We need a walk-behind glazing robot for facade and shopfront fitters. Two people now struggle with panes that need six, or they wait for a crane. It should pick up a pane lying flat or standing, drive it across the site and hold it in the opening while it is fixed. Rating is 600 kg close in and 300 kg at full reach. The smallest pane it must take with its full grip is 1.8 x 1.1 m. The fitter has to turn panes between portrait and landscape and swing them to face either side. He needs the pane's centre up to 3.3 m high, and the glass 1.2 m ahead of the front wheels. For the last bit he wants 120 mm of sideways adjustment without driving, and raising, lowering and reaching no faster than 10 mm/s at the slowest setting.

It works indoors and out, in dust and rain, with no mains nearby, and recharges overnight (ten hours) from an ordinary socket. Walking speed is 4 km/h, with short 4 % ramps under full load. Stripped for transport and without glass, it must pass a 1.1 m wide opening. Goods hoists limit us to 1,600 kg. The grip should meet EN 13155 for building sites; if you use vacuum, each separate circuit must hold twice the load.

We'll build 200 a year and I'd like a works cost near €22,000. We're an ordinary machinery builder: we weld, machine, bend, cut, paint and assemble. We have regular suppliers for castings, forgings, plastics, rubber, gears, springs, hydraulics and electronics.

## Design

**What 600 kg in front of the wheels asks for**

Two cases size the machine. With the boom level and drawn in, the glass hangs 0.85 m ahead of the front axle: 600 x 0.85 = 510 kg m. At full reach it hangs 1.62 m ahead: 300 x 1.62 = 486 kg m. A fixed boom long enough for the reach would always carry the pane out there, and 600 kg would then tip with 970 kg m. So the boom telescopes by 770 mm.

Three 100 mm steel slabs round the tail, about 395 kg, give some 650 kg m about the front axle. That exceeds either pane before the chassis counts. Outriggers reaching forward could replace the slabs, but they would stand where the wall and sill are. The side outriggers only catch a lean: their castors run 20 mm above the floor, so they do not lift the drive wheel at a ramp's crest. They pull out for narrow openings. One left off would bring the tipping line beside it in from 766 to 245 mm from the middle, so a proximity switch on the socket looks for each tube, and unless both are in, the boom neither lifts nor extends. The switches bar neither driving nor turning the glass by hand, so both outriggers must stay in while a pane is up; a travel cut for a loaded boom without them has still to be added.

**Three wheels, and a body that slides on its axle**

One bought drive wheel at the rear steers and drives. Driven front wheels would need a differential or two motors. Free front wheels also leave the axle simple enough for a second job: the body slides along it by 150 mm on two bronze bushes, pushed by a 40/25 cylinder (bore/rod, mm). A slide at the head would do the same, but its weight would hang in front of the tipping edge.

The axle is a chromed 60 mm shaft, and a 30 mm guide bar stops it turning. Front wheels, kingpin and head spindle all use the same 40 x 80 taper roller bearings.

**Lifting and reaching**

The boom pivots 1,430 mm up, on a mast leaning back 13°. A 63/40 lift cylinder gives 43.6 kN at 140 bar. With the boom level its lever is 578 mm, so it gives 25 kN m. The pane takes 600 x 9.81 x 2.38 m = 14 kN m, and boom and head about 4 more. At the lowest boom angle the lever falls to 467 mm; the cylinder still gives 20 kN m against about 17.

The tubes are 180 x 120 x 8 and 150 x 90 x 8, in S355. At the mouth of the outer tube the pane bends the inner one with 5.4 kN m, which is about 42 MPa. A steel roller carries it there, and acetal pads on picked shims guide it, because rolled tubes vary.

The 50/35 telescope cylinder is 2,140 mm long when extended. Even if it were as thin as its rod throughout, it would buckle only at 33 kN. A 75 bar relief valve limits its push to 14.7 kN.

**Half a turn of tilt from a short cylinder**

The head tilts through 180°, so it can take a flat pane and stand it up. A cylinder acting straight on a crank loses its lever near the ends of such a swing. A rotary actuator for the pane's 600 x 9.81 x 0.435 = 2.6 kN m is a costly special. Instead, a 70/35 cylinder drives a rocker, and a bowed link pulls an 88 mm crank on the head. The bow carries the link round the head's pivot boss. Against that moment the link pulls at least 2.56 / 0.088 = 29 kN; tilted right up, the estimate is 97 kN, still to be tested once the bow's stress is worked out.

**Turning the glass by hand**

The cost aim decides the last two axes. The head swings to either side on a 30 mm pin and the frame turns on a spindle, both by hand. Sprung index pins lock each at every 90°. Two more powered axes would add actuators, valves and hoses at the worst place for weight. A stop dog lets the frame turn one full circle and no more, so its tubes cannot wind up.

**Six cups and what one circuit can hold**

Each 300 mm cup seals at a radius of 147 mm, an area of 0.068 m². At -70 kPa and a friction of 0.5, six cups hold 14.3 kN against 5.9 kN for an upright 600 kg pane, or 2.4 times. Two crossed circuits feed three cups each, and one circuit alone holds 1.2 times. Twice the load on each circuit at the alarm's -60 kPa would take twelve such cups, with twice their weight and cost at the boom's tip. The six drawn here fall short: at -60 kPa each circuit holds twice the load only up to 310 kg. Handbooks give wet surfaces a friction of only 0.2 to 0.3, so glass and cups are wiped dry before gripping, and the manual keeps wet panes to 310 x 0.2 / 0.5 = 124 kg unless tests on wet glass allow more.

Set close for the smallest pane, the cups cover 1.60 x 0.93 m. The outer uprights slide out for larger panes, and each cup has its own shut-off valve.

**How 200 a year shapes the pieces**

- **Chassis, boom and linkage:** laser-cut plate and sawn tube, mostly S355, welded. Castings would need patterns for dozens of shapes. Pin holes are reamed or bored after welding, because welding pulls them out of line.
- **Pins:** turned 42CrMo4, hardened and ground. The main pivots run in greased bronze, the lift and tilt cylinders' eyes in dry lined bushes. Shim rings take up what the welded forks leave.
- **Hood:** 3 mm ABS, vacuum formed with 3° of draft. One open tool suits 200 a year; an injection mould this size does not.
- **Cup brackets:** at 1,200 a year, investment casting in A356 replaces a small weldment of ears and ribs.
- **Cup pads:** nitrile rubber, moulded onto aluminium discs.

**Power, valves and hoses**

Two 12 V, 120 Ah batteries feed a 24 V drive motor, a 2 kW pump and two vacuum pumps. Holding valves at the lift, telescope and tilt cylinders keep the pane up if a hose bursts. A proportional valve turns the flow down to 0.1 l/min. A load limiter reads cylinder pressure, boom angle and extension, since the rating halves with reach.

The boom's four hydraulic hoses loop round its pivot in one tie. The vacuum tubes lie in coils beside the telescope and behind the frame, which pay out as those parts move.

**Building and servicing it**

Weldments are painted and bushed first. Axle, fork and tiller follow, then counterweights, batteries and power pack, the valve and control boxes, the boom, and last the head. The hood goes on after filling and testing, and comes off with four screws. Each pivot pin draws out after one end screw; at the lift cylinder's foot the batteries must come out first. Shims at the boom pads are changed as the pads wear.

**Check against the brief**

- **600 kg close in, 300 kg at full reach:** met for lift force, 20 kN m against 17 at worst. Forward balance isn't shown: boom, head, chassis and braking must be added to the slabs' 650 kg m against 510. Tilt is estimated at 141 bar at worst against a 160 bar relief; to be tested.
- **Flat or standing, portrait or landscape, either side:** met for standing panes gripped on centre; 180° tilt, full-circle rotation, 90° each way, with sideways stability still to be tested. Missed for heavy panes gripped off centre, which swing once the pin is out. Flat on the floor it is met only up to 300 kg and 2 x (1,006 - 205) mm = 1.60 m deep, at full reach; the cups stop 24 mm up there, so thin glass needs battens. Drawn in, a flat pane would meet the front wheels and hood first, so heavier or deeper ones must lie on a stand that clears both.
- **Smallest pane 1.8 x 1.1 m:** met; the cups cover 1.60 x 0.93 m.
- **Height 3.3 m:** met with 300 kg at full reach, 3.68 m; missed with 600 kg drawn in, 3.05 m.
- **1.2 m ahead of the wheels:** met with 300 kg and the boom level, 1.41 m; with the pane's centre 3.3 m high it falls to 0.67 m, a miss. Missed with 600 kg drawn in, about 0.65 m.
- **Sideways 120 mm:** met, 150 mm.
- **Creep 10 mm/s:** met by calculation. The worst case is lowering at full reach: 0.1 l/min on 1,860 mm² moves the rod 0.9 mm/s, and levers of 3,150 to 455 mm make that 6.2 mm/s.
- **4 km/h:** met, 1.18 turns/s x 0.94 m = 1.11 m/s; level drag takes 61 of the rated 140 N m.
- **4 % ramp:** 2,060 kg with 2 % rolling drag needs 182 N m, above the rated 140 but under the 400 N m peak. Torque is met for short ramps; the drive wheel must push 1.21 kN, so its load and grip have to be worked out, then tested.
- **1.1 m opening:** met, 940 mm with the frame turned upright, outriggers taken off and the axle centred.
- **1,600 kg:** budgeted at 1,400 kg; the estimate is nearer 1,460. To be weighed.
- **Overnight charge:** 120 Ah / 18 A = 6.7 h plus the final taper; to be tested.
- **No mains nearby:** 24 V x 120 Ah = 2.9 kWh; whether that lasts a day must be worked out from its lifts and drives.
- **Dust and rain:** missed for panes over 124 kg gripped wet, as under EN 13155; the rest to be tested, with rain on a pane gripped dry.
- **EN 13155:** missed above about 310 kg, and above 124 kg on wet glass, where a second means of holding the pane is needed. The five minutes' hold after a power cut is still to be tested.
- **€22,000:** not costed; bought parts and shop hours must be priced before release. Hand-turned axes, welded plate and shared bearings serve it.

The weak spots are the vacuum reserve on one circuit, the link's load at full upward tilt, and sideways stability with a pane carried at the side. The last must be proved on a slope before release.

Still to be done before release, none of it in the model yet:

1. Fit twelve cups, four by three for the smallest pane, and rework the tilt's 141 bar and the forward balance for their weight. Each circuit then holds 12.2 kN at -60 kPa, only 4 % above twice the load, so measure the friction first. Wet panes may then weigh 600 x 0.2 / 0.5 = 240 kg.
2. Brake both hand-turned axes: gripped 50 mm off centre, 600 kg swings with 294 N m once the pin is out. The brakes' friction faces, hand force and room beside the flange and the turn pin have to be worked out.
3. Set the limiter by the glass's distance from the axle: at 44° and full telescope, 600 kg hangs 3.35 m high and 0.82 m ahead, within the level boom's 0.85 m. The inner boom bears it: 600 x 9.81 x 1.37 m = 8.1 kN m at the outer tube's mouth, and at most 4 more from boom and head, make about 94 MPa. Sideways stability must be proved for it first.
4. Ask the buyer whether panes over 300 kg may lie on a stand and be set 0.65 m ahead of the wheels; 1.2 m means 600 x 1.405 = 843 kg m, not 510. Ask too about flat panes deeper than 1.60 m, and whether 300 kg needs the 1.2 m at 3.3 m height, which takes a boom 0.41 m longer.

design.py (build123d, millimetres) builds the pieces and their assembly, and ends with product, the parts list, where each made piece names the folder of its shop programs. Its other words: bodies: what moves as one, the first standing still; joins: how the copies of a body hold; joints: a tree, each at 0 in the pose drawn; stops: copies that meet at the end of a range; loops: pins that close a linkage; followers: pushed along until they touch; rolls: how it runs on the floor; springs: their two ends; cables: drawn only; order: each copy with the way it comes from, and how far; show: about six seconds of the product at work; along: threaded on before the wire is fixed; pushed: stays until it is moved on; carries: the load of its use; yearly: how many are made in a year; spec: the ratings, loads, sizes and flows of such a product; drives: what moves each axis; tools: tool points with their payload. Part 1 of 6:

FILE: design.py
"""Walk-behind glazing robot, 600 kg, with a telescopic boom and six vacuum cups."""
import functools
import math

from build123d import *


# ---- pose
LIFT, REACH_OUT, HEAD_DOWN, SHIFT = 13, 765, 4, 65  # boom angle, telescope out, head below level, axle off centre
LIFT_RANGE, TILT_RANGE, STEER_RANGE, TILLER_RANGE = (-22, 55), (-115, 65), 80, 60  # the tilt is taken from the boom
TELESCOPE_STROKE, SHIFT_STROKE = 770, 150
TURN_RANGE, SPIN_RANGE = 91, 181  # side turn and rotation, each way: the stops lie a degree past the last lock holes

# ---- chassis
GROUND, PLATE, WALL_T, PANEL_T = 150, 10, 8, 5  # ground clearance and plate thicknesses
EDGE_BREAK = 0.3  # the large plates that a hand meets have their cut edges chamfered so far on both faces; drawn square
CLAMP_HOLE = 5.5  # front floor, under deck and centre plate are screwed down by these for chamfering
FLOOR_Z = GROUND + PLATE
BODY_Y = 317
SILL_Y, SILL_TOP, SILL_REAR, PANEL_LAP = BODY_Y - PANEL_T - PLATE, 268, -1168, 6
STEP_X, STEP_TOP, STEP_T = -255, 456, 12  # the wall behind the front wheels
NOSE_X, NOSE_Y, NOSE_TOP, NOSE_SLOT = 100, 150, 240, (190, 28, 200)  # slot: length, width, height
KEEL_Y, KEEL_TOP, KEEL_REAR_TOP, KEEL_TABS, TAB_L = 40, 286, 360, (-1000, -360), 60
FRONT_FLOOR_HOLES = [(x, s * (KEEL_Y + PLATE / 2)) for x in (-430, -290) for s in (-1, 1)]  # the keels cover them
OUTRIGGER_X, SOCKET, SOCKET_Y, OUTRIGGER, OUTRIGGER_Y, OUTRIGGER_L = -500, 80, 390, 70, 812, 790
OUTRIGGER_Z = GROUND + SOCKET / 2
SWITCH_Y, SWITCH_PAD = 200, (28, 6)  # the outrigger covers its switch in both pinned positions; the pad's width and thickness
OUTRIGGER_PIN_Y, OUTRIGGER_OUT, CASTOR_Y, CASTOR_D, CASTOR_W, CASTOR_TRAIL = 365, 140, 766, 100, 40, 40
CASTOR_Z, CASTOR_H = OUTRIGGER_Z - OUTRIGGER / 2 - PLATE, 125  # the castors run 20 clear of the floor: they catch a lean, and a sill or ramp crest doesn't lift the drive wheel
CASTOR_PLATE, CASTOR_SCREWS = (80, 100), [(x, y) for x in (-30, 30) for y in (-40, 40)]  # EN 12532 top plate
PIVOT, MAST_LEAN, MAST_HALF, MAST_NECK, MAST_HEAD_R = (-1530, 1430), 13, 115, -100, 80
BULKHEAD_Y, BULKHEAD_TOP, BULKHEAD_WINDOW = 324, -660, (90, -1060, 74, 250, 20)  # window: y, height along the mast, width, length, corner
FILLER_L = 225
DECK_Z, DECK_T, DECK_Y, TAIL_X, TAIL_T, TAIL_BOTTOM, UNDER_DECK_X = 648, 12, 205, -1865, 20, 399, -1650
DECK_SLOT, TUBE_SLOT, STEP_WINDOW = (-1435, 130, 320, 80, 25), (-1640, 110, 40, 60, 15), (-110, 233, 70, 76, 15)  # place, sizes and corner of the ways of hoses and cables
SLAB_T, WEIGHT_BOLTS, TAIL_BOLTS = 100, [(-1600, 550), (-1380, 550)], [(-120, 525), (120, 525)]
WEIGHT_STEP, WEIGHT_TOE = (-1440, 362), 335
UNDER_DECK_HOLES = [(x, s * (DECK_Y - TAIL_T / 2)) for x in (-1830, -1500) for s in (-1, 1)]  # the rear sides cover them
LEDGE_W, LEDGE_X, WEIGHT_UP, WEIGHT_EYE_X = 68, -1465, 1, -1515  # each weight is set down on the ledge, and its bolts draw it up by WEIGHT_UP

# ---- front axle and side shift
TYRE_D, TYRE_W, TRACK_OUT, TREAD_LUGS = 410, 125, 405, 22
AXLE, GUIDE, SHIFTER = (0, TYRE_D / 2), (-75, 300), (-150, 215)  # guide bar and cylinder
AXLE_D, AXLE_TUBE_D, AXLE_TUBE_Y, AXLE_BUSH_D, AXLE_BUSH_L, WIPER_L = 60, 84, 172, 68, 60, 6
CARRIER_Y, CARRIER_T, CARRIER_SEAT_D, SHOULDER_Y, GUIDE_BOSS_Y = 255, 20, 54, 290, 170
SHIFTER_D, SHIFTER_BOLT_R = 50, 38
BEARING_D, BEARING_OD, BEARING_T, BEARING_SPAN, SEAL_D, HUB_D, HUB_BACK = 40, 80, 19.75, 70, 50, 100, 10  # ISO 355 30208, seal 50 x 80 x 8
HUB_FLANGE_D, HUB_FACE, WHEEL_BOLT_R, WHEEL_BOLTS, DISC_T = 180, 74, 70, 6, 6
PRESS, RUN, PIN_HOLE = 0.07, 0.06, 12.5  # interference of a bush, play of a pin or bar, hole for a 12 mm detent pin
CUP_SEAT_D, CONE_SEAT_D = 79.94, BEARING_D  # ISO 286 R7 for the bearings' cups, h6 for their cones, which the nuts push home
NUT_D, NUT_H, NUT_THREAD = 56, 12.3, 14  # GUK M40x1.5, which sets each pair of bearings

# ---- steering and tiller
KING_X, DRIVE_D, DRIVE_W, MOTOR_D, MOTOR_UP = -1770, 300, 100, 108, 45
DRIVE_Y, DRIVE_SHIM_T, FORK_T, FORK_Z, FORK_TOP_T, FORK_HALF = 62, 1, 12, 325, 20, 115
FORK_Y = DRIVE_Y + DRIVE_SHIM_T
DRIVE_BOLT_X, DRIVE_BOLT_Z = 76, 30
DRIVE_BOLTS = [(x, z) for x in (-DRIVE_BOLT_X, DRIVE_BOLT_X) for z in (-DRIVE_BOLT_Z, DRIVE_BOLT_Z)]
KING_Z, KING_SPAN, KING_END_D, STEER_HUB_D, STEER_HUB_L = 385, 273, 34, 70, 52
KING_FILLET = 1.5  # at the kingpin's shoulder: the most that a 30208 cone's corner clears
KING_SEAL_D, KING_SEAL_UP, KING_TRACK_L, KING_NIPPLE_UP, SEAL_T = 60, 17, 14, 7, 8  # the top seal runs on the steering hub
STEER_Z = KING_Z + KING_SPAN + NUT_THREAD + STEER_HUB_L  # top of the steering plate
STEER_Y, STEER_T, STEER_L, STOP_R, STOP_D = 57, 12, 235, 110, 30
TILLER, TILLER_LEAN, COLUMN, COLUMN_FOOT, COLUMN_TOP = (-1890, 800), 4.5, (50, 90, 3), 35, 650
TILLER_CHEEK_T, TILLER_BAR_D, TILLER_BOSS_L, TILLER_SCREWS, TILLER_LEAD = 6, 16, 98, (570, 620), 140
LUG_H, LUG_Y, GAS_FOOT, GAS_UP, GAS_CLOSED, GAS_STROKE = 28, 5, -85, 260, 198, 112  # return spring
TILLER_SWITCH_R, TILLER_SWITCH_GAP = 60, 2.5  # the column covers the switch in all but the last 6 degrees at each stop

# ---- hood
HOOD_CENTRE, HOOD_R, HOOD_T, HOOD_BAND, HOOD_DRAFT, HOOD_PULL = (-1225, -1422), 2221, 3, 6, 3, 20
HOOD_RIM_R, HOOD_LAP, HOOD_FACET, HOOD_NOSE_R, HOOD_NOSE_FROM = 2120, 22, (264, 70), 250, 33.5
HOOD_RECESS, HOOD_SLOT = (-610, -170, 28, 140), (-850, 104)  # from x, to x, depth, floor width; x of the end's centre, width
HOOD_SCREW_ANGLES = (89.3, 65.5)
NOSE_RIM = [(-235, 458), (-60, 402), (55, 243)]

# ---- boxes
BOX_X, BOX_Y, BOX_Z, BOX_T, LID_T, RAIL = (-1595, -1280), (50, 273), 790, 2, 6, 16
VALVE_BOX_H, CONTROL_BOX_H = 305, 440
BOX_L, BOX_W, BOX_MID = BOX_X[1] - BOX_X[0], BOX_Y[1] - BOX_Y[0], sum(BOX_X) / 2
BOX_BOLTS = [(x, z) for z in (975, 1055) for x in (-1510, -1370)]  # the key passes between the hoses
RAIL_SCREWS, RAIL_L = (30, 195), 217
BANK_Y, BANK_PORTS, BANK_SCREWS = 190, [-115 + 42 * k for k in range(6)], [(-94, 172), (74, 172)]
TOP_PORTS, TOP_PORT_Y, METER_AT, HARNESS_AT = (-120, -90, -55, -25), 50, (72, 252), (40, -45)
SIDE_PORT_Z, UNION_D, UNION_ENDS, HOSE_END_L = 36, 14, (17, -27), 33  # ISO 8434-1 8L: M14x1.5, tips above and below the lid's face, hose end beyond a tip
CONTROLLER_SCREWS, KEY_AT = [(y, z) for y in (52, 150) for z in (295, 390)], (167, 228)
BOARD, BOARD_T, BOARD_HOLES, STANDOFF_H = (150, 90), 1.6, [(x, y) for x in (-70, 70) for y in (-40, 40)], 10
BOARDS_AT = [(-50, 125), (-50, 325)]
VALVE_PLUGS = {"coils": (-33.5, 37), "pump": (8, 37), "pressure": (24, 37), "supply": (54, 37), "knob": (57, -20),
               "stop": (-59, -37), "pendant": (-17.5, -37), "vacuum": (24, -37), "limiter": (47.6, -37)}  # sockets
ALARM_PLUGS = {"near pump": (-52, 37), "near switch": (-32, 37), "far pump": (-8, 37), "far switch": (12, 37), "permit": (32, 37), "supply": (54, 37),
               "head": (6, -37), "beacon": (31, -37), "buzzer": (52, -37)}
CELL_AT, CELL_RIVETS = (-13.3, -34.7), [(-38.9, 17.45), (-24.15, -4.75), (-10.9, 17.45)]  # 12BH611 holder for a 9 V cell, from its plus pin
CONTACTOR_AT, FUSE_AT, PART_SCREW, CABLE_WAY = (95, 175), (-75, 180), 32, (2, 80, 264, 56, 20)
STOP_AT, BEACON_AT, HOLDER_AT, HOLDER_W, HOLDER_H = (-40, 175), (-110, 100), (115, 105), 76, 215
GLANDS, GLAND_D = {name: (-60 + 35 * k, 105) for k, name in enumerate(("pendant", "head", "limiter", "buzzer"))}, 16
ISOLATOR_AT, ISOLATOR_SCREW, ISOLATOR_KNOB_D, DOOR_SEAL, DOOR_GAP = (175, 150), 26, 30, (24, 3), 2  # the seal's width and free thickness
MAGNET_D, MAGNET_T = 40, 10

# ---- under the hood
BATTERY, BATTERY_AT, STRAP_T, STRAP_W, STRAP_FOOT = (410, 175, 225), (-845, 190), 3, 40, 36
BATTERY_PLAY, STRAP_GAP, STRAP_PAD, SIDE_PAD = 2, 4, (360, 6), (150, 24, 3)  # a side; over the lid; the sponge pads' sizes, with their free thickness
POLE_D, POLE_H = 18, 22
SHELF_Z, SHELF, SHELF_Y, POST_D, POSTS = 438, (520, 235, 6), 178, 16, [(x, y) for x in (-240, 240) for y in (-55, 100)]
TANK_D, TANK_L, TANK_AT, TANK_CAP_T, TANK_UP, SADDLE_X = 114, 340, (0, 50), 10, 70, 110
TANK_PORTS = [(0, 30), (-28, -2), (28, -2), (0, -42)]  # pump, switch, cups, drain: water from the cups stays in the tank
PUMP_AT, PUMP_SCREWS = (0, -65), [(x, y) for x in (-80, 80) for y in (-32, 32)]
UNIT_AT, UNIT_PLATE, UNIT_SCREWS, UNIT_AXIS, TIE_BOLT = (-420, 22), (220, 170, 12), [(-85, 0), (85, 0)], 105, 50
SPIGOT_D, SPIGOT_L, NECK_D, NECK_PRESS = 96, 20, 104, 0.1  # the oil tank's neck is pushed tight onto the block's spigot, and a band clamp keeps it so
BAND_W, O_RING, O_RING_GROOVE = 16, (90, 3.55), 4.8  # an ISO 3601 O-ring seals it
OIL_TANK_UP, OIL_PAD, OIL_PAD_Y = 8, (100, 30, 12), -245  # its far end lies on a sponge pad of that free thickness, on the unit plate's tongue
CHARGER_AT, INLET, CHARGER_SCREWS = (-170, -810), (-60, 35, 32, 24), [(x, y) for x in (-105, 105) for y in (-45, 45)]
PORT_D, PORT_PITCH, SMALL_PORT_D, SMALL_PORT_PITCH = 13.2, 1.337, 9.7, 0.907  # G 1/4 and G 1/8

# ---- boom: lengths run from its pivot, heights from the line through the pivot
BOOM_MID, OUTER, INNER, CHEEK_T = 195, (120, 180, 8), (90, 150, 8), 12  # tubes: width, height, wall
OUTER_FROM, OUTER_TO, INNER_FROM, INNER_TO, INNER_MITRE = -150, 1420, 860, 2408, 40
OUTER_Y, INNER_Y, OUTER_TOP, OUTER_BOTTOM = OUTER[0] / 2, INNER[0] / 2, BOOM_MID + OUTER[1] / 2, BOOM_MID - OUTER[1] / 2
LIFT_EYE, LIFT_FOOT, TELESCOPE_FOOT, TELESCOPE_EYE = (585, -52), (-835, 215), (200, 30), (2335, 30)
COLLAR, COLLAR_R, ROLLER, ROLLER_D = (1400, 1492), 8, (1459, 90), 59.6
PAD, PAD_X, PAD_SCREW, PUCK_D, PUCK_SPIGOT, PUCK_PRESS, PAD_PLAY = (60, 100), 1457, 38, 56, 30, 0.1, 0.5
PAD_SHIM_T, INSERT_D, INSERT_DEPTH = 2, 7, 8.5  # shims are picked from 0.5 to 4 to suit the tubes, and changed as the pads wear
PUCKS = [(905, 0), (975, 0), (905, 90), (905, 180), (905, 270)]  # along the boom, and round it from the top
CLAMPS, CLAMP_W, HOSE_PITCH, HOLD_VALVE, HOLD_SCREWS = (176, 1415), 192, 30, (292, 45), (-22, 22)
CLAMP_L, CLAMP_BORE, COUPLING_L = 44, 13, 55  # the tilt's lines are pipes between the near clamps, with a coupling to the hose at each end
LIMITER, WIRE_ANCHOR, WIRE_Y = (100, 80, 45), (2400, HOLD_VALVE[1]), 90  # load limiter on the far cheek, and the end of its draw wire, which is 1280 to 2050 out
TILT_FOOT, ROCKER, ROCKER_TOP, TILT_PIN = (1890, 366), (2522, 124), (2540, 388), (2710, 50)  # drawn in and tilted right up, the tilt barrel stays 11 over the collar
ARM_TAIL, ARM_HALF = TILT_FOOT[0] - 62, 36  # the nose's arms, which reach back to the tilt cylinder's foot
NOSE_FLOOR, UNION_AT, UNION_PITCH, TILT_ELBOWS = (2385, 2525), (2440, 190), 28, [(60, -16, 104), (100, 16, 112)]
CRANK_R, CRANK_ANGLE, LINK_W, LINK_BOW, LINK_Y, LINK_T, ROCKER_Y, ROCKER_T = 88, 62, 62, 55, 12.5, 15, 28, 10
LINK_WEB_W, LINK_WEB_FROM = 54, 0.15  # the web between the links leaves this share of their length free at each end
BOSS_D, BOSS_L, BUSH_D, BUSH_L, BUSH_FLANGE = 50, 84, 36, 30, 1.8
MAST_BOSS_D, MAST_BOSS_L, MAST_BUSH_D, MAST_BUSH_L, MAST_FLANGE = 70, 112, 48, 40, 2.7
SHIM_RING_T, EYE_PLAY = 1, 3  # DIN 988 rings are picked from 0.1 to 2 to suit each welded fork; a cylinder's eye floats in its fork
TURN_RING_T = 2  # the tongues' thick plates scatter most: one or two rings make up 0.4 to 3.6 under the turn pin's washer
PIN_HEAD, PIN_WASHER, PIN_SHORT = 5, 5, 0.2  # the screw draws the fork in by less than the play inside it, and then seats the washer on the pin
PIN_MOUTH = 9  # a 60 degree countersink in each pin's end clears the run-out of the screw's thread
PIN_FLAT, KEEPER, KEEPER_PLAY = 1, (12, 30), 0.3  # a flat on each pin's head, so far outside its shank, lies against a keeper on the fork's far side
EYE_BUSH_ID, EYE_BUSH_D, EYE_BUSH_L = 30, 34, 20  # ISO 3547 wrapped bushes in the eyes of lift and tilt; the telescope's eyes never swing, and stay plain
# cylinders: bore, rod, tube, pin, closed, stroke, barrel's length, gland, width of the foot, width of the eye
LIFT_CYLINDER = (63, 40, 78, 30, 960, 740, 922, 70, 2 * KEEL_Y - EYE_PLAY, OUTER[0] - EYE_PLAY)
TELESCOPE_CYLINDER = (50, 35, 60, 20, TELESCOPE_EYE[0] - TELESCOPE_FOOT[0] - REACH_OUT, TELESCOPE_STROKE, 1110, 60, OUTER[0] - EYE_PLAY, INNER[0] - EYE_PLAY)
TILT_CYLINDER = (70, 35, 80, 30, 483, 315, 451, 40, INNER[0] - EYE_PLAY, 2 * LINK_Y - 1)

# ---- head: lengths run from the tilt pin toward the cups
WEB_X, FINGER_X, TURN_X, TURN_LOCK_R, LUG_R, TONGUE_Z, LOWER_TONGUE_T = 74, 150, 190, 70, 95, 45, 20
HEEL_X = 44  # the lower tongue runs back past the web to the cheeks' heel
THROAT_R, THROAT_BACK = 15, 5  # the cheeks' throat lies behind the web's face, so that its round corners clear the turn lugs
LUG_NOSE, SPINDLE_HEAD_D, SPINDLE_HEAD_T = (12, 34), 70, 10  # the stop face, from and to, across the carrier's throat
FLANGE_X, FLANGE_T, FLANGE_D, SPIN_LOCK_R, SPIN_LOCKS, SPIN_HUB_END = 293, 20, 250, 100, 4, BEARING_SPAN + 18
SPIN_STOP_R, SPIN_STOP_D, SPIN_STOP_L, DOG_Z, DOG, DOG_REST, DOG_PIN = 140, 20, 50, 65, (76, 26, 15), 42, (12, 16)  # dog: length, width, thickness
LOCK_D, LOCK_HOLE, LOCK_THREAD, LOCK_IN, LOCK_HEAD, LOCK_TRAVEL = 16, 16.5, 24, 21, 12, 16  # index plungers: pin, its hole, thread, depth screwed in, hexagon, travel
FRAME_X, BAR, INSERT, RUNG, INNER_RUNG, CUP_X = 357, (60, 60, 4), (50, 50, 4), (50, 50, 3), (50, 50, 5), 435
FRAME_BACK = FRAME_X - BAR[0] / 2
RAIL_Z, RAIL_Y, RUNGS, CENTRE_Y, UPRIGHT_Y, UPRIGHT_Z = 140, 565, (-400, -125, 125, 400), 140, 650, 470  # the centre plate ends 10 short of the gauges
CENTRE_HOLES = [(y, z) for y in (-114, 114) for z in (-30, 30)]  # the flange and the inner rungs cover them
FRAME_PIN_Y, FRAME_STEP, FRAME_STEPS, INSERT_L = 505, 95, 5, 615
GLIDE, GLIDE_FROM = (30, 0.5), 55  # nylon strips on the inserts
CUP_Z, CUP_OUTER_Z, CUP_D, CUP_DISC_D, CUP_DISC_T, CUP_BACK, CUP_PIN_D = 315, 420, 300, 240, 18, 26, 16
CUP_FLOOR, CUP_FLOOR_R, CUP_LIP_R = 5, 130, 147  # the floor lies so far behind the lip, which seals from that radius on
CHANNEL, CHANNEL_SPOKES, CHANNEL_RING = (2.5, 1.5), 6, 127  # width and depth; they keep floor and lip open to the port when the floor lies on the glass
CUP_HOLE, EAR_WINDOW, VALVE_SLOT_W, RELEASE_LEVER = CUP_PIN_D + 0.5, (48, 35, 14, 22), 26, 38  # window: place, height, width, length
BRACKET_D, BRACKET_T, EAR_Y, EAR_T, CUP_PORT_Y, CUP_RIBS = 180, 10, 31, 9, -66, (-34, 34)
CUP_SCREWS, CUP_SPRING_X, CUP_SPRING_D, CUP_SPRING_WIRE = [(x, y) for x in (-58, 58) for y in (-53, 53)], 45, 29, 3  # springs
MANIFOLD, MANIFOLD_SCREW, MANIFOLD_PORTS, GAUGE_Z, RELEASE_Z = (40, 40, 130), (12, 52), (-38, -19, 0), 38, 17

# ---- screws: head diameter or size across flats
CAP_HEAD, BUTTON_HEAD, HEXAGON = {4: 7, 5: 8.5, 6: 10, 8: 13, 10: 16}, {3: 5.6, 4: 7.6, 5: 9.5, 6: 10.5, 8: 14}, {10: 16, 12: 18}
CLEARANCE = {3: 3.4, 4: 4.5, 5: 5.5, 6: 6.6, 8: 9, 10: 11, 12: 13.5, 20: 22}
TAP_DRILL = {5: 4.2, 6: 5, 8: 6.8, 10: 8.5, 12: 10.2, 16: 14, 20: 17.5, PORT_D: 11.8, SMALL_PORT_D: 8.8}
SUNK_HEAD = {8: 17.92, 10: 22.4, 12: 26.88, 20: 40}
SHOULDER_HEAD = {10: (16, 7), 12: (18, 9), 16: (24, 11)}  # ISO 7379: diameter and height

UP, DOWN, FRONT, REAR, NEAR, FAR = (0, 0, 1), (0, 0, -1), (1, 0, 0), (-1, 0, 0), (0, -1, 0), (0, 1, 0)
BASE, HUNG = (Align.CENTER, Align.CENTER, Align.MIN), (Align.CENTER, Align.CENTER, Align.MAX)
SIDES = (-1, 1)


# ================================================================ geometry
def polar(r, angle, centre=(0, 0)):
    return centre[0] + r * math.cos(math.radians(angle)), centre[1] + r * math.sin(math.radians(angle))


def turned(p, angle, centre=(0, 0)):
    return polar(math.hypot(*p), bearing((0, 0), p) + angle, centre)


def bearing(a, b):
    return math.degrees(math.atan2(b[1] - a[1], b[0] - a[0]))


def ring_of(r, count, start=0):
    return [polar(r, start + 360 * k / count) for k in range(count)]


def slope(angle):
    return math.tan(math.radians(angle))


def mast_x(across, z):
    """x of the mast's face that lies so far ahead of its axis, at height z."""
    return PIVOT[0] + across / math.cos(math.radians(MAST_LEAN)) + (PIVOT[1] - z) * slope(MAST_LEAN)


def mast_along(across, z):
    """Where that face reaches height z, measured along the mast from the pivot."""
    return (z - PIVOT[1]) / math.cos(math.radians(MAST_LEAN)) - across * slope(MAST_LEAN)


def on_hood(r, x):
    return x, HOOD_CENTRE[1] + math.sqrt(r * r - (x - HOOD_CENTRE[0]) ** 2)


def swing(p, angle):
    """A frame at p (x, z) whose x axis rises by angle."""
    return Pos(p[0], 0, p[1]) * Rot(0, -angle, 0)


def aim(x, y, z, way, across=None):
    """A frame at that point whose z axis points that way."""
    return Location(Plane((x, y, z), x_dir=across or (FAR if way[0] else FRONT), z_dir=way))


def out(p, y):
    """A frame at p (x, z) and y whose z axis points away from the middle."""
    return aim(p[0], y, p[1], FAR if y > 0 else NEAR)


def side(y):
    """Stands a plate upright along x; it lies on the near side of y."""
    return aim(0, y, 0, NEAR)


def pair(inner, t):
    return [side(-inner), side(inner + t)]


def cross(x):
    """Stands a plate upright along y; it lies ahead of x."""
    return aim(x, 0, 0, FRONT)


# ================================================================ sketches and features
def outline(*corners):
    """A polygon; a third number rounds that corner."""
    with BuildSketch(mode=Mode.PRIVATE) as sketch:
        area = sum(a[0] * b[1] - a[1] * b[0] for a, b in zip(corners, corners[1:] + corners[:1]))
        Polygon(*[c[:2] for c in corners[::1 if area > 0 else -1]], align=None)
        for c in corners:
            if len(c) > 2:
                fillet(sketch.vertices().sort_by_distance((c[0], c[1], 0))[0], c[2])
    return sketch.sketch


def both_sides(*corners):
    """The corners, and their mirror images about the x axis."""
    return *corners, *[(c[0], -c[1], *c[2:]) for c in reversed(corners)]


def both_hands(*corners):
    """The corners, and their mirror images about the y axis."""
    return *corners, *[(-c[0], *c[1:]) for c in reversed(corners)]


def belt(*wheels):
    """The outline of a belt laid anticlockwise round circles (x, y, r) and points (x, y)."""
    wheels = [(*w, 0)[:3] for w in wheels]
    spans = list(zip(wheels, wheels[1:] + wheels[:1]))
    normals = [bearing(a, b) - math.degrees(math.acos((a[2] - b[2]) / math.dist(a[:2], b[:2]))) for a, b in spans]
    with BuildSketch(mode=Mode.PRIVATE) as sketch:
        with BuildLine():
            for (a, b), before, normal in zip(spans, normals[-1:] + normals, normals):
                if a[2]:
                    CenterArc(a[:2], a[2], before, (normal - before) % 360)
                Line(polar(a[2], normal, a), polar(b[2], normal, b))
        make_face()
    return sketch.sketch


def hollow_section(w, h, wall):
    with BuildSketch(mode=Mode.PRIVATE) as sketch:
        RectangleRounded(w, h, 2 * wall)
        RectangleRounded(w - 2 * wall, h - 2 * wall, wall, mode=Mode.SUBTRACT)
    return sketch.sketch


def folded(t, width, *corners, plane=Plane.XZ):
    """A strip whose middle runs through the corners, bent with an inside radius of one thickness."""
    with BuildPart(mode=Mode.PRIVATE) as strip:
        with BuildSketch(plane):
            with BuildLine():
                FilletPolyline(*corners, radius=1.5 * t)
            trace(line_width=t)
        extrude(amount=width / 2, both=True)
    return strip.part


def turn(*profile, mode=Mode.ADD):
    """Revolves a profile of (radius, z) about z."""
    revolve(Plane.XZ * outline(*profile), Axis.Z, mode=mode)


def holes(d, *at):
    """Through holes along z."""
    with Locations(*at):
        Cylinder(d / 2, 2000, mode=Mode.SUBTRACT)


def cross_holes(d, way, *heights):
    """Holes right through a bar that lies along z."""
    with Locations(*[aim(0, 0, z, way) for z in heights]):
        Cylinder(d / 2, 400, mode=Mode.SUBTRACT)


def pockets(d, depth, *places):
    """Flat-bottomed holes that sink from each frame along its -z."""
    with Locations(*places):
        Cylinder(d / 2, depth, align=HUNG, mode=Mode.SUBTRACT)


def tapped(d, depth, *places, floor=None):
    """Blind tapped holes that sink from each frame along its -z, with the tap drill's run-out and point."""
    core, floor = TAP_DRILL[d], floor or depth + 0.6 * d
    with BuildPart(mode=Mode.PRIVATE) as hole:
        turn((0, 0), (d / 2, 0), (d / 2, -depth), (core / 2, -depth), (core / 2, -floor), (0, -floor - core / 2 * slope(31)))
    with Locations(*places):
        add(hole.part, mode=Mode.SUBTRACT)


def countersunk(m, z, *at, way=UP):
    """Through holes for ISO 10642 screws, sunk into the face at z."""
    holes(CLEARANCE[m], *at)
    with Locations(*[aim(x, y, z, way) for x, y in at]):
        Cone(m / 2, SUNK_HEAD[m] / 2, (SUNK_HEAD[m] - m) / 2, align=HUNG, mode=Mode.SUBTRACT)


def window(x, y, length, width, r):
    with BuildSketch(mode=Mode.PRIVATE) as sketch:
        with Locations((x, y)):
            RectangleRounded(length, width, r)
    extrude(sketch.sketch, amount=100, both=True, mode=Mode.SUBTRACT)


def block(x0, x1, y0, y1, z0, z1, r=0, mode=Mode.ADD):
    with BuildPart(mode=Mode.PRIVATE) as box:
        with Locations(((x0 + x1) / 2, (y0 + y1) / 2, (z0 + z1) / 2)):
            Box(x1 - x0, y1 - y0, z1 - z0)
        if r:
            fillet(box.edges(), r)
    add(box.part, mode=mode)


def stud(d, length, *places, mode=Mode.ADD):
    """Cylinders that stand on each frame."""
    with Locations(*places):
        Cylinder(d / 2, length, align=BASE, mode=mode)


def hexagon(across, z0, z1, mode=Mode.ADD):
    with BuildSketch(Plane.XY.offset(z0), mode=Mode.PRIVATE) as sketch:
        RegularPolygon(across / 2, 6, major_radius=False)
    extrude(sketch.sketch, amount=z1 - z0, mode=mode)


def sleeve(outer, bore, z0, z1, c=0.5):
    """A tube along z with its four edges broken."""
    r, b = outer / 2, bore / 2
    turn((b + c, z0), (r - c, z0), (r, z0 + c), (r, z1 - c), (r - c, z1), (b + c, z1), (b, z1 - c), (b, z0 + c))


def bar(d, z0, z1, c=1):
    turn((0, z0), (d / 2 - c, z0), (d / 2, z0 + c), (d / 2, z1 - c), (d / 2 - c, z1), (0, z1))


# ================================================================ chassis
BULKHEAD_FRONT = MAST_HALF + WALL_T
HOOD_SCREWS = [polar(HOOD_RIM_R + HOOD_LAP / 2, a, HOOD_CENTRE) for a in HOOD_SCREW_ANGLES]
HOOD_SCREW_Y = BODY_Y + 0.3 + HOOD_T + slope(HOOD_DRAFT) * (HOOD_R - HOOD_FACET[1] - HOOD_RIM_R - HOOD_LAP / 2 + 5)
BATTERY_FEET = [(BATTERY_AT[0] + e * (BATTERY[0] / 2 + STRAP_FOOT - 12), s * BATTERY_AT[1]) for s in SIDES for e in SIDES]
POST_FEET = [(BATTERY_AT[0] + x, s * (SHELF_Y + y)) for s in SIDES for x, y in POSTS]
STOP_ANGLE = 180 - STEER_RANGE - math.degrees(math.asin((STEER_Y + STOP_D / 2) / STOP_R))
STEER_STOPS = [polar(STOP_R, s * STOP_ANGLE, (KING_X, 0)) for s in SIDES]
WELD_PLAY = 0.3  # of a tube or bar in the cut hole that it is welded into


def make_outrigger_socket():
    with BuildPart() as p:
        extrude(hollow_section(SOCKET, SOCKET, 4), amount=SOCKET_Y, both=True)
        cross_holes(PIN_HOLE, FAR, -OUTRIGGER_PIN_Y, OUTRIGGER_PIN_Y)
        pockets(CLEARANCE[12], 10, *[aim(-SOCKET / 2, 0, s * SWITCH_Y, REAR) for s in SIDES])
    return p.part


def make_switch_pad():
    with BuildPart() as p:
        with BuildSketch():
            RectangleRounded(SWITCH_PAD[0], SWITCH_PAD[0], 4)
        extrude(amount=SWITCH_PAD[1])
        holes(12, (0, 0))
    return p.part


def keel_slots(x):
    with Locations(*[(x, s * (KEEL_Y + PLATE / 2)) for s in SIDES]):
        Box(TAB_L + WELD_PLAY, PLATE + WELD_PLAY, 4 * PLATE, mode=Mode.SUBTRACT)


def make_rear_floor():
    heel = mast_x(-MAST_HALF, FLOOR_Z) - 15
    with BuildPart() as p:
        extrude(outline(*both_sides((OUTRIGGER_X - SOCKET / 2, SILL_Y), (SILL_REAR, SILL_Y), (SILL_REAR, 65, 20), (heel, 65, 15))), amount=PLATE)
        holes(8, *BATTERY_FEET)
        holes(POST_D + WELD_PLAY, *POST_FEET)
        keel_slots(KEEL_TABS[0])
    return p.part


def make_front_floor():
    with BuildPart() as p:
        extrude(outline(*both_sides((NOSE_X, NOSE_Y), (STEP_X, NOSE_Y), (STEP_X, SILL_Y), (OUTRIGGER_X + SOCKET / 2, SILL_Y))), amount=PLATE)
        keel_slots(KEEL_TABS[1])
        holes(CLAMP_HOLE, *FRONT_FLOOR_HOLES)
    return p.part


def socket_notch(bottom):
    a, b, top = OUTRIGGER_X - SOCKET / 2, OUTRIGGER_X + SOCKET / 2, GROUND + SOCKET
    return (a, bottom), (a, top, 5), (b, top, 5), (b, bottom)


def make_sill():
    with BuildPart() as p:
        extrude(outline((SILL_REAR, SILL_TOP), (SILL_REAR, GROUND), *socket_notch(GROUND), (STEP_X, GROUND), (STEP_X, SILL_TOP)), amount=PLATE)
    return p.part


def make_keel():
    rear, front = [((x - TAB_L / 2, FLOOR_Z), (x - TAB_L / 2, GROUND), (x + TAB_L / 2, GROUND), (x + TAB_L / 2, FLOOR_Z)) for x in KEEL_TABS]
    with BuildPart() as p:
        extrude(outline((mast_x(BULKHEAD_FRONT, KEEL_REAR_TOP), KEEL_REAR_TOP), (mast_x(BULKHEAD_FRONT, FLOOR_Z), FLOOR_Z), *rear, *socket_notch(FLOOR_Z), *front,
                        (STEP_X - STEP_T, FLOOR_Z), (STEP_X - STEP_T, KEEL_TOP), (LIFT_FOOT[0], KEEL_TOP, 300)), amount=PLATE)
        holes(30, LIFT_FOOT)
    return p.part


def make_side_panel():
    r, low, front = HOOD_RIM_R + HOOD_LAP, SILL_TOP - PANEL_LAP, STEP_X - 14
    rear_z = HOOD_CENTRE[1] + r
    with BuildPart() as p:
        with BuildSketch():
            with BuildLine():
                top = RadiusArc(on_hood(r, mast_x(BULKHEAD_FRONT, rear_z)), on_hood(r, front), r)
                Polyline(top @ 1, (front, STEP_TOP), (STEP_X, STEP_TOP), (STEP_X, low), (mast_x(BULKHEAD_FRONT, low), low), top @ 0)
            make_face()
        extrude(amount=PANEL_T)
        holes(5, *HOOD_SCREWS)
    return p.part


def make_front_wall():
    with BuildPart() as p:
        extrude(outline(*both_hands((SILL_Y, FLOOR_Z), (SILL_Y, SILL_TOP), (SILL_Y + PLATE, SILL_TOP), (SILL_Y + PLATE, STEP_TOP))), amount=STEP_T)
        window(*STEP_WINDOW)
    return p.part


def nose_side(cylinder):
    (ax, az), (bx, bz), (cx, cz) = NOSE_RIM
    with BuildPart() as p:
        with BuildSketch():
            with BuildLine():
                top = ThreePointArc((STEP_X, az + 20), (bx + 10, bz + 18), (cx + 20, cz + 8))
                Polyline(top @ 1, (NOSE_X, cz + 8), (NOSE_X, GROUND), (STEP_X, GROUND), top @ 0)
            make_face()
        extrude(amount=PLATE)
        holes(AXLE_TUBE_D + WELD_PLAY, AXLE)
        holes(BOSS_D + WELD_PLAY, GUIDE)
        if cylinder:
            holes(SHIFTER_D + 1, SHIFTER)
            holes(8, *[polar(SHIFTER_BOLT_R, a, SHIFTER) for a in range(45, 360, 90)])
    return p.part


def make_near_nose_side():
    return nose_side(False)


def make_far_nose_side():
    return nose_side(True)


def make_nose_plate():
    with BuildPart() as p:
        extrude(outline(*both_hands((NOSE_Y + PLATE, GROUND, 6), (NOSE_Y + PLATE, NOSE_TOP))), amount=PLATE)
        window(0, NOSE_SLOT[2], *NOSE_SLOT[:2], 5)
    return p.part


def make_axle_tube():
    r, b, y, seat = AXLE_TUBE_D / 2, AXLE_BUSH_D / 2, AXLE_TUBE_Y, AXLE_TUBE_Y - AXLE_BUSH_L - WIPER_L
    with BuildPart() as p:
        turn(*both_sides((b - 2, seat), (b, seat), (b, y - 1), (b + 1, y), (r - 1, y), (r, y - 1)))
        pockets(6, r, cross(r))
    return p.part


def make_axle_bush():
    with BuildPart() as p:
        sleeve(AXLE_BUSH_D + PRESS, AXLE_D + 2 * RUN, 0, AXLE_BUSH_L, 1)
    return p.part


def make_mast_side():
    with BuildPart() as p:
        extrude(belt((MAST_HALF, mast_along(MAST_HALF, FLOOR_Z)), (MAST_HALF, MAST_NECK), (0, 0, MAST_HEAD_R), (-MAST_HALF, MAST_NECK),
                     (-MAST_HALF, mast_along(-MAST_HALF, FLOOR_Z))), amount=PLATE)
        holes(MAST_BOSS_D + WELD_PLAY, (0, 0))
        holes(8, *[turned((x - PIVOT[0], z - PIVOT[1]), -MAST_LEAN) for x, z in BOX_BOLTS])
    return p.part


def make_mast_strip():
    with BuildPart() as p:
        extrude(outline(*both_hands((KEEL_Y, mast_along(-MAST_HALF, FLOOR_Z)), (KEEL_Y, MAST_NECK))), amount=WALL_T)
    return p.part


def make_mast_boss():
    with BuildPart() as p:
        sleeve(MAST_BOSS_D, MAST_BUSH_D, -MAST_BOSS_L / 2, MAST_BOSS_L / 2, 1)
        pockets(6, MAST_BOSS_D / 2, aim(MAST_BOSS_D / 2, 0, 0, FRONT))
    return p.part


def make_bulkhead():
    waist, shoulder = mast_along(MAST_HALF, SILL_TOP), BULKHEAD_TOP - HOOD_FACET[1] - 12
    with BuildPart() as p:
        extrude(outline(*both_hands((SILL_Y, mast_along(MAST_HALF, FLOOR_Z)), (SILL_Y, waist), (BULKHEAD_Y, waist), (BULKHEAD_Y, shoulder, 35),
                                    (HOOD_FACET[0] + 4, BULKHEAD_TOP, 35))), amount=WALL_T)
        for s in SIDES:
            window(s * BULKHEAD_WINDOW[0], *BULKHEAD_WINDOW[1:])
        window(CHARGER_AT[0] + INLET[0], CHARGER_AT[1] + INLET[1], INLET[2] + 2, INLET[3] + 2, 2)
        holes(6, *[(CHARGER_AT[0] + a, CHARGER_AT[1] + b) for a, b in CHARGER_SCREWS])
    return p.part


def make_hood_filler():
    with BuildPart() as p:
        extrude(outline(*both_sides((FILLER_L, HOOD_SLOT[1] / 2 - 2, 3), (0, HOOD_SLOT[1] / 2 - 2))), amount=PANEL_T)
    return p.part


def tail_outline(top, bottom, gap):
    """The outline of the rear frame's sides and of the weights on them."""
    x, z = WEIGHT_STEP
    return outline((TAIL_X, top), (TAIL_X, bottom), (x, bottom, 20), (x + 5, z, 10), (mast_x(MAST_HALF - gap, WEIGHT_TOE), WEIGHT_TOE), (mast_x(MAST_HALF - gap, top), top))


def make_rear_side():
    with BuildPart() as p:
        extrude(tail_outline(DECK_Z - DECK_T, TAIL_BOTTOM, 0), amount=TAIL_T)
        holes(20, *WEIGHT_BOLTS)
    return p.part


def make_tail_plate():
    with BuildPart() as p:
        extrude(outline(*both_hands((DECK_Y - TAIL_T, TAIL_BOTTOM), (DECK_Y - TAIL_T, DECK_Z - DECK_T))), amount=TAIL_T)
        holes(20, *TAIL_BOLTS)
    return p.part


def make_deck():
    front, root, y = mast_x(MAST_HALF, DECK_Z), mast_x(-MAST_HALF, DECK_Z), KEEL_Y + PLATE
    with BuildPart() as p:
        extrude(outline(*both_sides((root, y), (front, y), (front, DECK_Y), (TAIL_X, DECK_Y))), amount=DECK_T)
        holes(HUB_D + WELD_PLAY, (KING_X, 0))
        holes(STOP_D + WELD_PLAY, *STEER_STOPS)
        for s in SIDES:
            window(DECK_SLOT[0], s * DECK_SLOT[1], *DECK_SLOT[2:])
        window(*TUBE_SLOT)
    return p.part


def make_under_deck():  # welded from the inside; its rim is the weights' ledge
    inner, outer = DECK_Y - TAIL_T - 8, DECK_Y + LEDGE_W
    with BuildPart() as p:
        extrude(outline(*both_sides((UNDER_DECK_X, inner, 10), (LEDGE_X, inner), (LEDGE_X, outer, 10), (TAIL_X - LEDGE_W, outer, 10))), amount=DECK_T)
        holes(HUB_D + WELD_PLAY, (KING_X, 0))
        holes(CLAMP_HOLE, *UNDER_DECK_HOLES)
    return p.part


def bearing_bore(span, end):
    """The bore for two taper roller bearings and a seal, from its far end back; z = 0 is the shaft's shoulder."""
    r = CUP_SEAT_D / 2
    return ((r + 1, end), (r, end - 1), (r, span - BEARING_T), (r - 5, span - BEARING_T), (r - 5, BEARING_T), (r, BEARING_T), (r, 1 - HUB_BACK), (r + 1, -HUB_BACK))


def bearing_housing(span, end):
    r = HUB_D / 2
    with BuildPart() as p:
        turn((r - 1, -HUB_BACK), (r, 1 - HUB_BACK), (r, end - 1), (r - 1, end), *bearing_bore(span, end))
    return p.part


def make_kingpin_housing():
    with BuildPart() as p:
        add(bearing_housing(KING_SPAN, KING_SPAN + KING_SEAL_UP + SEAL_T))
        pockets(6, HUB_D / 4, aim(-HUB_D / 2, 0, KING_SPAN + KING_NIPPLE_UP, REAR))
    return p.part


def make_steering_stop():
    with BuildPart() as p:
        bar(STOP_D, 0, STEER_Z - DECK_Z + DECK_T)
    return p.part


def make_unit_plate():
    x, y, tongue = UNIT_PLATE[0] / 2, UNIT_PLATE[1] / 2, OIL_PAD[0] / 2 + 5
    with BuildPart() as p:
        extrude(outline(*both_hands((tongue, OIL_PAD_Y - OIL_PAD[1], 10), (tongue, -y, 10), (x, -y, 10), (x, y, 10))), amount=UNIT_PLATE[2])
        holes(10, *[(x, y + UNIT_AT[1]) for x, y in UNIT_SCREWS])
    return p.part


def make_shelf_post():
    with BuildPart() as p:
        bar(POST_D, 0, SHELF_Z - GROUND, 0.5)
        tapped(8, 16, Pos(0, 0, SHELF_Z - GROUND))
    return p.part


def make_side_weight():
    with BuildPart() as p:
        extrude(tail_outline(DECK_Z, TAIL_BOTTOM + WEIGHT_UP, 3), amount=SLAB_T)
        tapped(16, 30, aim(WEIGHT_EYE_X, DECK_Z, SLAB_T / 2, FAR))  # for a DIN 580 lifting eye, over the centre of gravity
        countersunk(20, SLAB_T, *WEIGHT_BOLTS)
        countersunk(20, 0, *WEIGHT_BOLTS, way=DOWN)  # sunk on both faces, so that it fits either side
    return p.part


def make_tail_weight():
    with BuildPart() as p:
        extrude(outline(*both_hands((DECK_Y + SLAB_T, TAIL_BOTTOM + WEIGHT_UP, 8), (DECK_Y + SLAB_T, DECK_Z, 8))), amount=SLAB_T)
        tapped(16, 30, aim(0, DECK_Z, SLAB_T / 2, FAR))  # for a DIN 580 lifting eye
        countersunk(20, 0, *TAIL_BOLTS, way=DOWN)
    return p.part


# ================================================================ outriggers
def make_outrigger():
    pin = OUTRIGGER_Y - OUTRIGGER_PIN_Y
    with BuildPart() as p:
        extrude(hollow_section(OUTRIGGER, OUTRIGGER, 4), amount=OUTRIGGER_L)
        cross_holes(PIN_HOLE, FAR, pin, pin + OUTRIGGER_OUT)
    return p.part


def make_outrigger_cap():
    with BuildPart() as p:
        with BuildSketch():
            RectangleRounded(OUTRIGGER, OUTRIGGER, 8)
        extrude(amount=PANEL_T)
    return p.part


def make_castor_pad():
    with BuildPart() as p:
        with BuildSketch():
            RectangleRounded(*CASTOR_PLATE, 8)
        extrude(amount=PLATE)
        holes(8, *CASTOR_SCREWS)
    return p.part

# ================================================================ front axle
def axle_end(fit):
    """From the tip inward: bearing seats, seal track, and the axle plate's seat, which is so much over its bore."""
    r, plate, seal, seat = (AXLE_D - RUN) / 2, (CARRIER_SEAT_D + fit) / 2, SEAL_D / 2, CONE_SEAT_D / 2
    end, step = SHOULDER_Y + BEARING_SPAN + NUT_THREAD, CARRIER_Y + CARRIER_T + 1
    return [(0, end), (seat - 1, end), (seat, end - 1), (seat, SHOULDER_Y), (seal - 1, SHOULDER_Y), (seal, SHOULDER_Y - 1), (seal, step), (plate - 1, step), (plate, step - 1),
            (plate, CARRIER_Y), (r - 0.5, CARRIER_Y), (r, CARRIER_Y - 0.5)]


def make_axle():
    """The far plate is pressed on at the bench; the near one slips on, and the guide bar clocks and holds it."""
    with BuildPart() as p:
        turn(*axle_end(PRESS), *[(r, -z) for r, z in reversed(axle_end(-RUN))])
    return p.part


def make_guide_bar():
    with BuildPart() as p:
        bar(30 - RUN, -CARRIER_Y, CARRIER_Y)
        tapped(12, 24, aim(0, 0, CARRIER_Y, UP), aim(0, 0, -CARRIER_Y, DOWN))
    return p.part


def axle_plate(far):
    with BuildPart() as p:
        extrude(belt((*AXLE, 45), (*GUIDE, 25), (*SHIFTER, 25)), amount=CARRIER_T)
        holes(CARRIER_SEAT_D, AXLE)
        if far:
            countersunk(12, 0, GUIDE, SHIFTER, way=DOWN)
        else:
            countersunk(12, CARRIER_T, GUIDE)
    return p.part


def make_near_axle_plate():
    return axle_plate(False)


def make_far_axle_plate():
    return axle_plate(True)


def make_wheel_hub():
    r, flange, end = HUB_D / 2, HUB_FLANGE_D / 2, HUB_FACE + DISC_T + 4
    with BuildPart() as p:
        turn((r - 1, -HUB_BACK), (r, 1 - HUB_BACK), (r, HUB_FACE - 14), (flange - 1, HUB_FACE - 14), (flange, HUB_FACE - 13), (flange, HUB_FACE - 1), (flange - 1, HUB_FACE),
             (r - 0.1, HUB_FACE), (r - 0.1, end - 1), (r - 1.1, end), *bearing_bore(BEARING_SPAN, end))
        holes(12, *ring_of(WHEEL_BOLT_R, WHEEL_BOLTS, 15))
    return p.part


def make_hub_cap():
    r, flange = HUB_D / 2, HUB_FLANGE_D / 2
    with BuildPart() as p:
        turn((r + 0.5, 0), (flange, 0), (flange, DISC_T - 1), (flange - 1, DISC_T), (r + 6, DISC_T), (r + 6, 30, 12), (24, 35), (23, 44, 4), (0, 44),
             (0, 12), (r - 2, 12), (r, 10), (r, 0.5))
        holes(CLEARANCE[12], *ring_of(WHEEL_BOLT_R, WHEEL_BOLTS, 15))
    return p.part


# ================================================================ steering and tiller
TILLER_BARS = [turned((COLUMN[0] / 2 + TILLER_BAR_D / 2, 52), TILLER_LEAN), turned((-COLUMN[0] / 2 - TILLER_BAR_D / 2, 45), TILLER_LEAN + TILLER_RANGE)]
TILLER_SWITCH = polar(TILLER_SWITCH_R, 90 + TILLER_LEAN + TILLER_RANGE / 2)
STEER_PIN_Z = STEER_Z - STEER_T - 15


def make_fork_side():
    top, slot = FORK_Z - DRIVE_D / 2, MOTOR_D / 2 + 2
    with BuildPart() as p:
        extrude(outline(*both_hands((slot, MOTOR_UP + slot, slot - 1), (slot, -50, 6), (96, -50, 15), (FORK_HALF, top))), amount=FORK_T)
        holes(CLEARANCE[10], *DRIVE_BOLTS)
    return p.part


def make_drive_shim():  # picked from 0.5 to 2 to suit the welded fork
    with BuildPart() as p:
        with BuildSketch():
            RectangleRounded(26, 2 * DRIVE_BOLT_Z + 26, 5)
        extrude(amount=DRIVE_SHIM_T)
        holes(CLEARANCE[10], *[(0, s * DRIVE_BOLT_Z) for s in SIDES])
    return p.part


def make_fork_top():
    with BuildPart() as p:
        with BuildSketch():
            RectangleRounded(2 * FORK_HALF + 10, 2 * (FORK_Y + FORK_T) + 16, 15)
        extrude(amount=FORK_TOP_T)
        holes(SEAL_D + WELD_PLAY, (0, 0))
    return p.part


def make_kingpin():
    foot, top, seal, seat, end, nut = FORK_Z - KING_Z, STEER_Z - KING_Z, SEAL_D / 2, CONE_SEAT_D / 2, KING_END_D / 2 - 0.02, KING_SPAN + NUT_THREAD
    with BuildPart() as p:
        turn((0, foot), (seal - 1, foot), (seal, foot + 1), (seal, -1), (seal - 1, 0), (seat, 0, KING_FILLET), (seat, nut - 1), (seat - 1, nut), (end, nut), (end, top - 1), (end - 1, top), (0, top))
        cross_holes(10, FAR, STEER_PIN_Z - KING_Z)
    return p.part


def make_steering_hub():
    r, b, track, top = STEER_HUB_D / 2, KING_END_D / 2, KING_SEAL_D / 2, STEER_HUB_L
    with BuildPart() as p:
        turn((b + 1, 0), (track - 1, 0), (track, 1), (track, KING_TRACK_L), (r - 1, KING_TRACK_L), (r, KING_TRACK_L + 1), (r, top - 1), (r - 1, top), (b + 1, top), (b, top - 1), (b, 1))
        cross_holes(10, FAR, STEER_PIN_Z - STEER_Z + STEER_HUB_L)
    return p.part


def make_steering_plate():
    with BuildPart() as p:
        extrude(outline(*both_sides((STEER_Y, STEER_Y, STEER_Y - 1), (-STEER_L, STEER_Y, 6))), amount=STEER_T)
        holes(STEER_HUB_D + WELD_PLAY, (0, 0))
    return p.part


def make_tiller_cheek():
    foot = STEER_Z - TILLER[1]
    with BuildPart() as p:
        extrude(outline((-74, foot), (55, foot), (55, 78, 20), (-35, 78, 25), (-74, 35, 25)), amount=TILLER_CHEEK_T)
        holes(20, (0, 0))
        holes(12, TILLER_SWITCH)
        holes(TILLER_BAR_D + WELD_PLAY, *TILLER_BARS)
    return p.part


def make_tiller_stop():
    with BuildPart() as p:
        bar(TILLER_BAR_D, -STEER_Y, STEER_Y)
    return p.part


def make_spring_lug():
    with BuildPart() as p:
        extrude(belt((-22, 0), (22, 0), (0, LUG_H, 12)), amount=PLATE)
        holes(8, (0, LUG_H))
    return p.part


def make_tiller_column():
    with BuildPart() as p:
        with BuildSketch(Plane.XY.offset(-COLUMN_FOOT)):
            add(hollow_section(*COLUMN))
        extrude(amount=COLUMN_FOOT + COLUMN_TOP)
        cross_holes(32 + WELD_PLAY, FAR, 0)
        pockets(CLEARANCE[6], 10, *[aim(COLUMN[0] / 2, 0, z, FRONT) for z in TILLER_SCREWS])
        pockets(20, 10, aim(COLUMN[0] / 2, 0, TILLER_LEAD, FRONT))  # the head's cable
    return p.part


def make_tiller_boss():
    with BuildPart() as p:
        sleeve(32, 23, -TILLER_BOSS_L / 2, TILLER_BOSS_L / 2)
    return p.part


# ================================================================ hood
def hood_sweep(corners, centre, start, angle):
    """Revolves a section of (y, radius) about an axis along y, forward from the upright by start to start + angle."""
    plane = Plane(swing(centre, -start) * cross(0))
    revolve(plane * outline(*both_hands(*corners)), Axis((centre[0], 0, centre[1]), FAR), angle)


@functools.cache
def hood_form(grow, deep=230, nose=87):
    """The hood as a full body: its inside, grown by so much."""
    lean, r = slope(HOOD_DRAFT), HOOD_R + grow
    skirt = BODY_Y + 0.3 + grow
    knee = HOOD_R - HOOD_FACET[1]
    half = slope(45 - math.degrees(math.atan2(skirt - grow - HOOD_FACET[0], HOOD_FACET[1])) / 2)
    step = Plane((STEP_X + 2 + grow, 0, STEP_TOP), z_dir=(1, 0, lean))
    with BuildPart() as wide:
        hood_sweep([(skirt + lean * (deep + 300), knee - deep - 300), (skirt, knee + grow * 0.3, 25 + grow), (HOOD_FACET[0] + grow * half, r, 25 + grow)], HOOD_CENTRE, -4, 44)
        split(bisect_by=step, keep=Keep.BOTTOM)
        fillet([e for e in wide.faces().filter_by(step)[0].edges() if e.bounding_box().max.Z > STEP_TOP], 8 + grow)
    with BuildPart() as band:
        y = NOSE_Y + PLATE - 0.4 + grow
        for centre, radius, start, angle in ((HOOD_CENTRE, HOOD_R + HOOD_BAND, -4, HOOD_NOSE_FROM + 4),
                                             (polar(HOOD_R + HOOD_BAND - HOOD_NOSE_R, 90 - HOOD_NOSE_FROM, HOOD_CENTRE), HOOD_NOSE_R, HOOD_NOSE_FROM, nose - HOOD_NOSE_FROM)):
            hood_sweep([(y + lean * deep, radius - deep), (y - lean * grow, radius + grow, 18 + grow)], centre, start, angle)
    start, end, depth, width = HOOD_RECESS
    a, b = on_hood(HOOD_R + HOOD_BAND - depth, start), on_hood(HOOD_R + HOOD_BAND, end)
    with BuildPart() as recess:
        shrink = grow * slope(22.5)
        with BuildSketch(Plane(swing(a, bearing(a, b))).offset(grow)):
            with Locations((300, 0)):
                RectangleRounded(600 - 2 * shrink, width - 2 * shrink, 20 - shrink)
        extrude(amount=45, taper=-45)
        fillet(recess.faces().sort_by(Axis(swing(a, bearing(a, b))))[0].edges(), 12 - grow)
    with BuildPart() as form:
        add(wide.part)
        add(band.part)
        add(recess.part, mode=Mode.SUBTRACT)
        crown = [e for e in form.edges() if abs(math.dist(((e @ 0.5).X, (e @ 0.5).Z), HOOD_CENTRE) - HOOD_R - HOOD_BAND - grow) < 0.05]
        fillet([e for e in crown if abs((e @ 0.5).Y) < width * 0.8 and start - 50 < (e @ 0.5).X < end + 20], 10 + grow)
        fillet([e for e in form.edges().filter_by(GeomType.HYPERBOLA) if abs(abs((e @ 0.5).Y) - y) < 12 and abs((e @ 0.5).X - STEP_X) < 15], 10 - grow)
    return form.part


def hood_trim():
    """Seen from the side: all that lies outside the hood's rim."""
    rear = [(mast_x(BULKHEAD_FRONT + 1, z), z) for z in (900, HOOD_CENTRE[1] + HOOD_RIM_R)]
    with BuildSketch() as sketch:
        with BuildLine():
            rim = RadiusArc(on_hood(HOOD_RIM_R, rear[1][0]), on_hood(HOOD_RIM_R, STEP_X + 5), HOOD_RIM_R)
            nose = ThreePointArc(*NOSE_RIM)
            Line(rim @ 1, nose @ 0)
            Polyline(nose @ 1, (200, NOSE_RIM[2][1]), (200, -500), (-1500, -500), (-1500, 900), rear[0], rim @ 0)
        make_face()
    return sketch.sketch


def make_hood():
    with BuildPart() as p:
        add(hood_form(HOOD_T))
        add(hood_form(0, 235), mode=Mode.SUBTRACT)
        extrude(Plane.XZ * hood_trim(), amount=400, both=True, mode=Mode.SUBTRACT)
        with BuildSketch(Plane(swing(on_hood(HOOD_R, HOOD_SLOT[0]), -HOOD_PULL))):
            SlotCenterPoint((-300, 0), (0, 0), HOOD_SLOT[1])
        extrude(amount=150, both=True, mode=Mode.SUBTRACT)
        with Locations(*[aim(x, 0, z, FAR) for x, z in HOOD_SCREWS]):
            Cylinder(3.3, 800, mode=Mode.SUBTRACT)
    return p.part
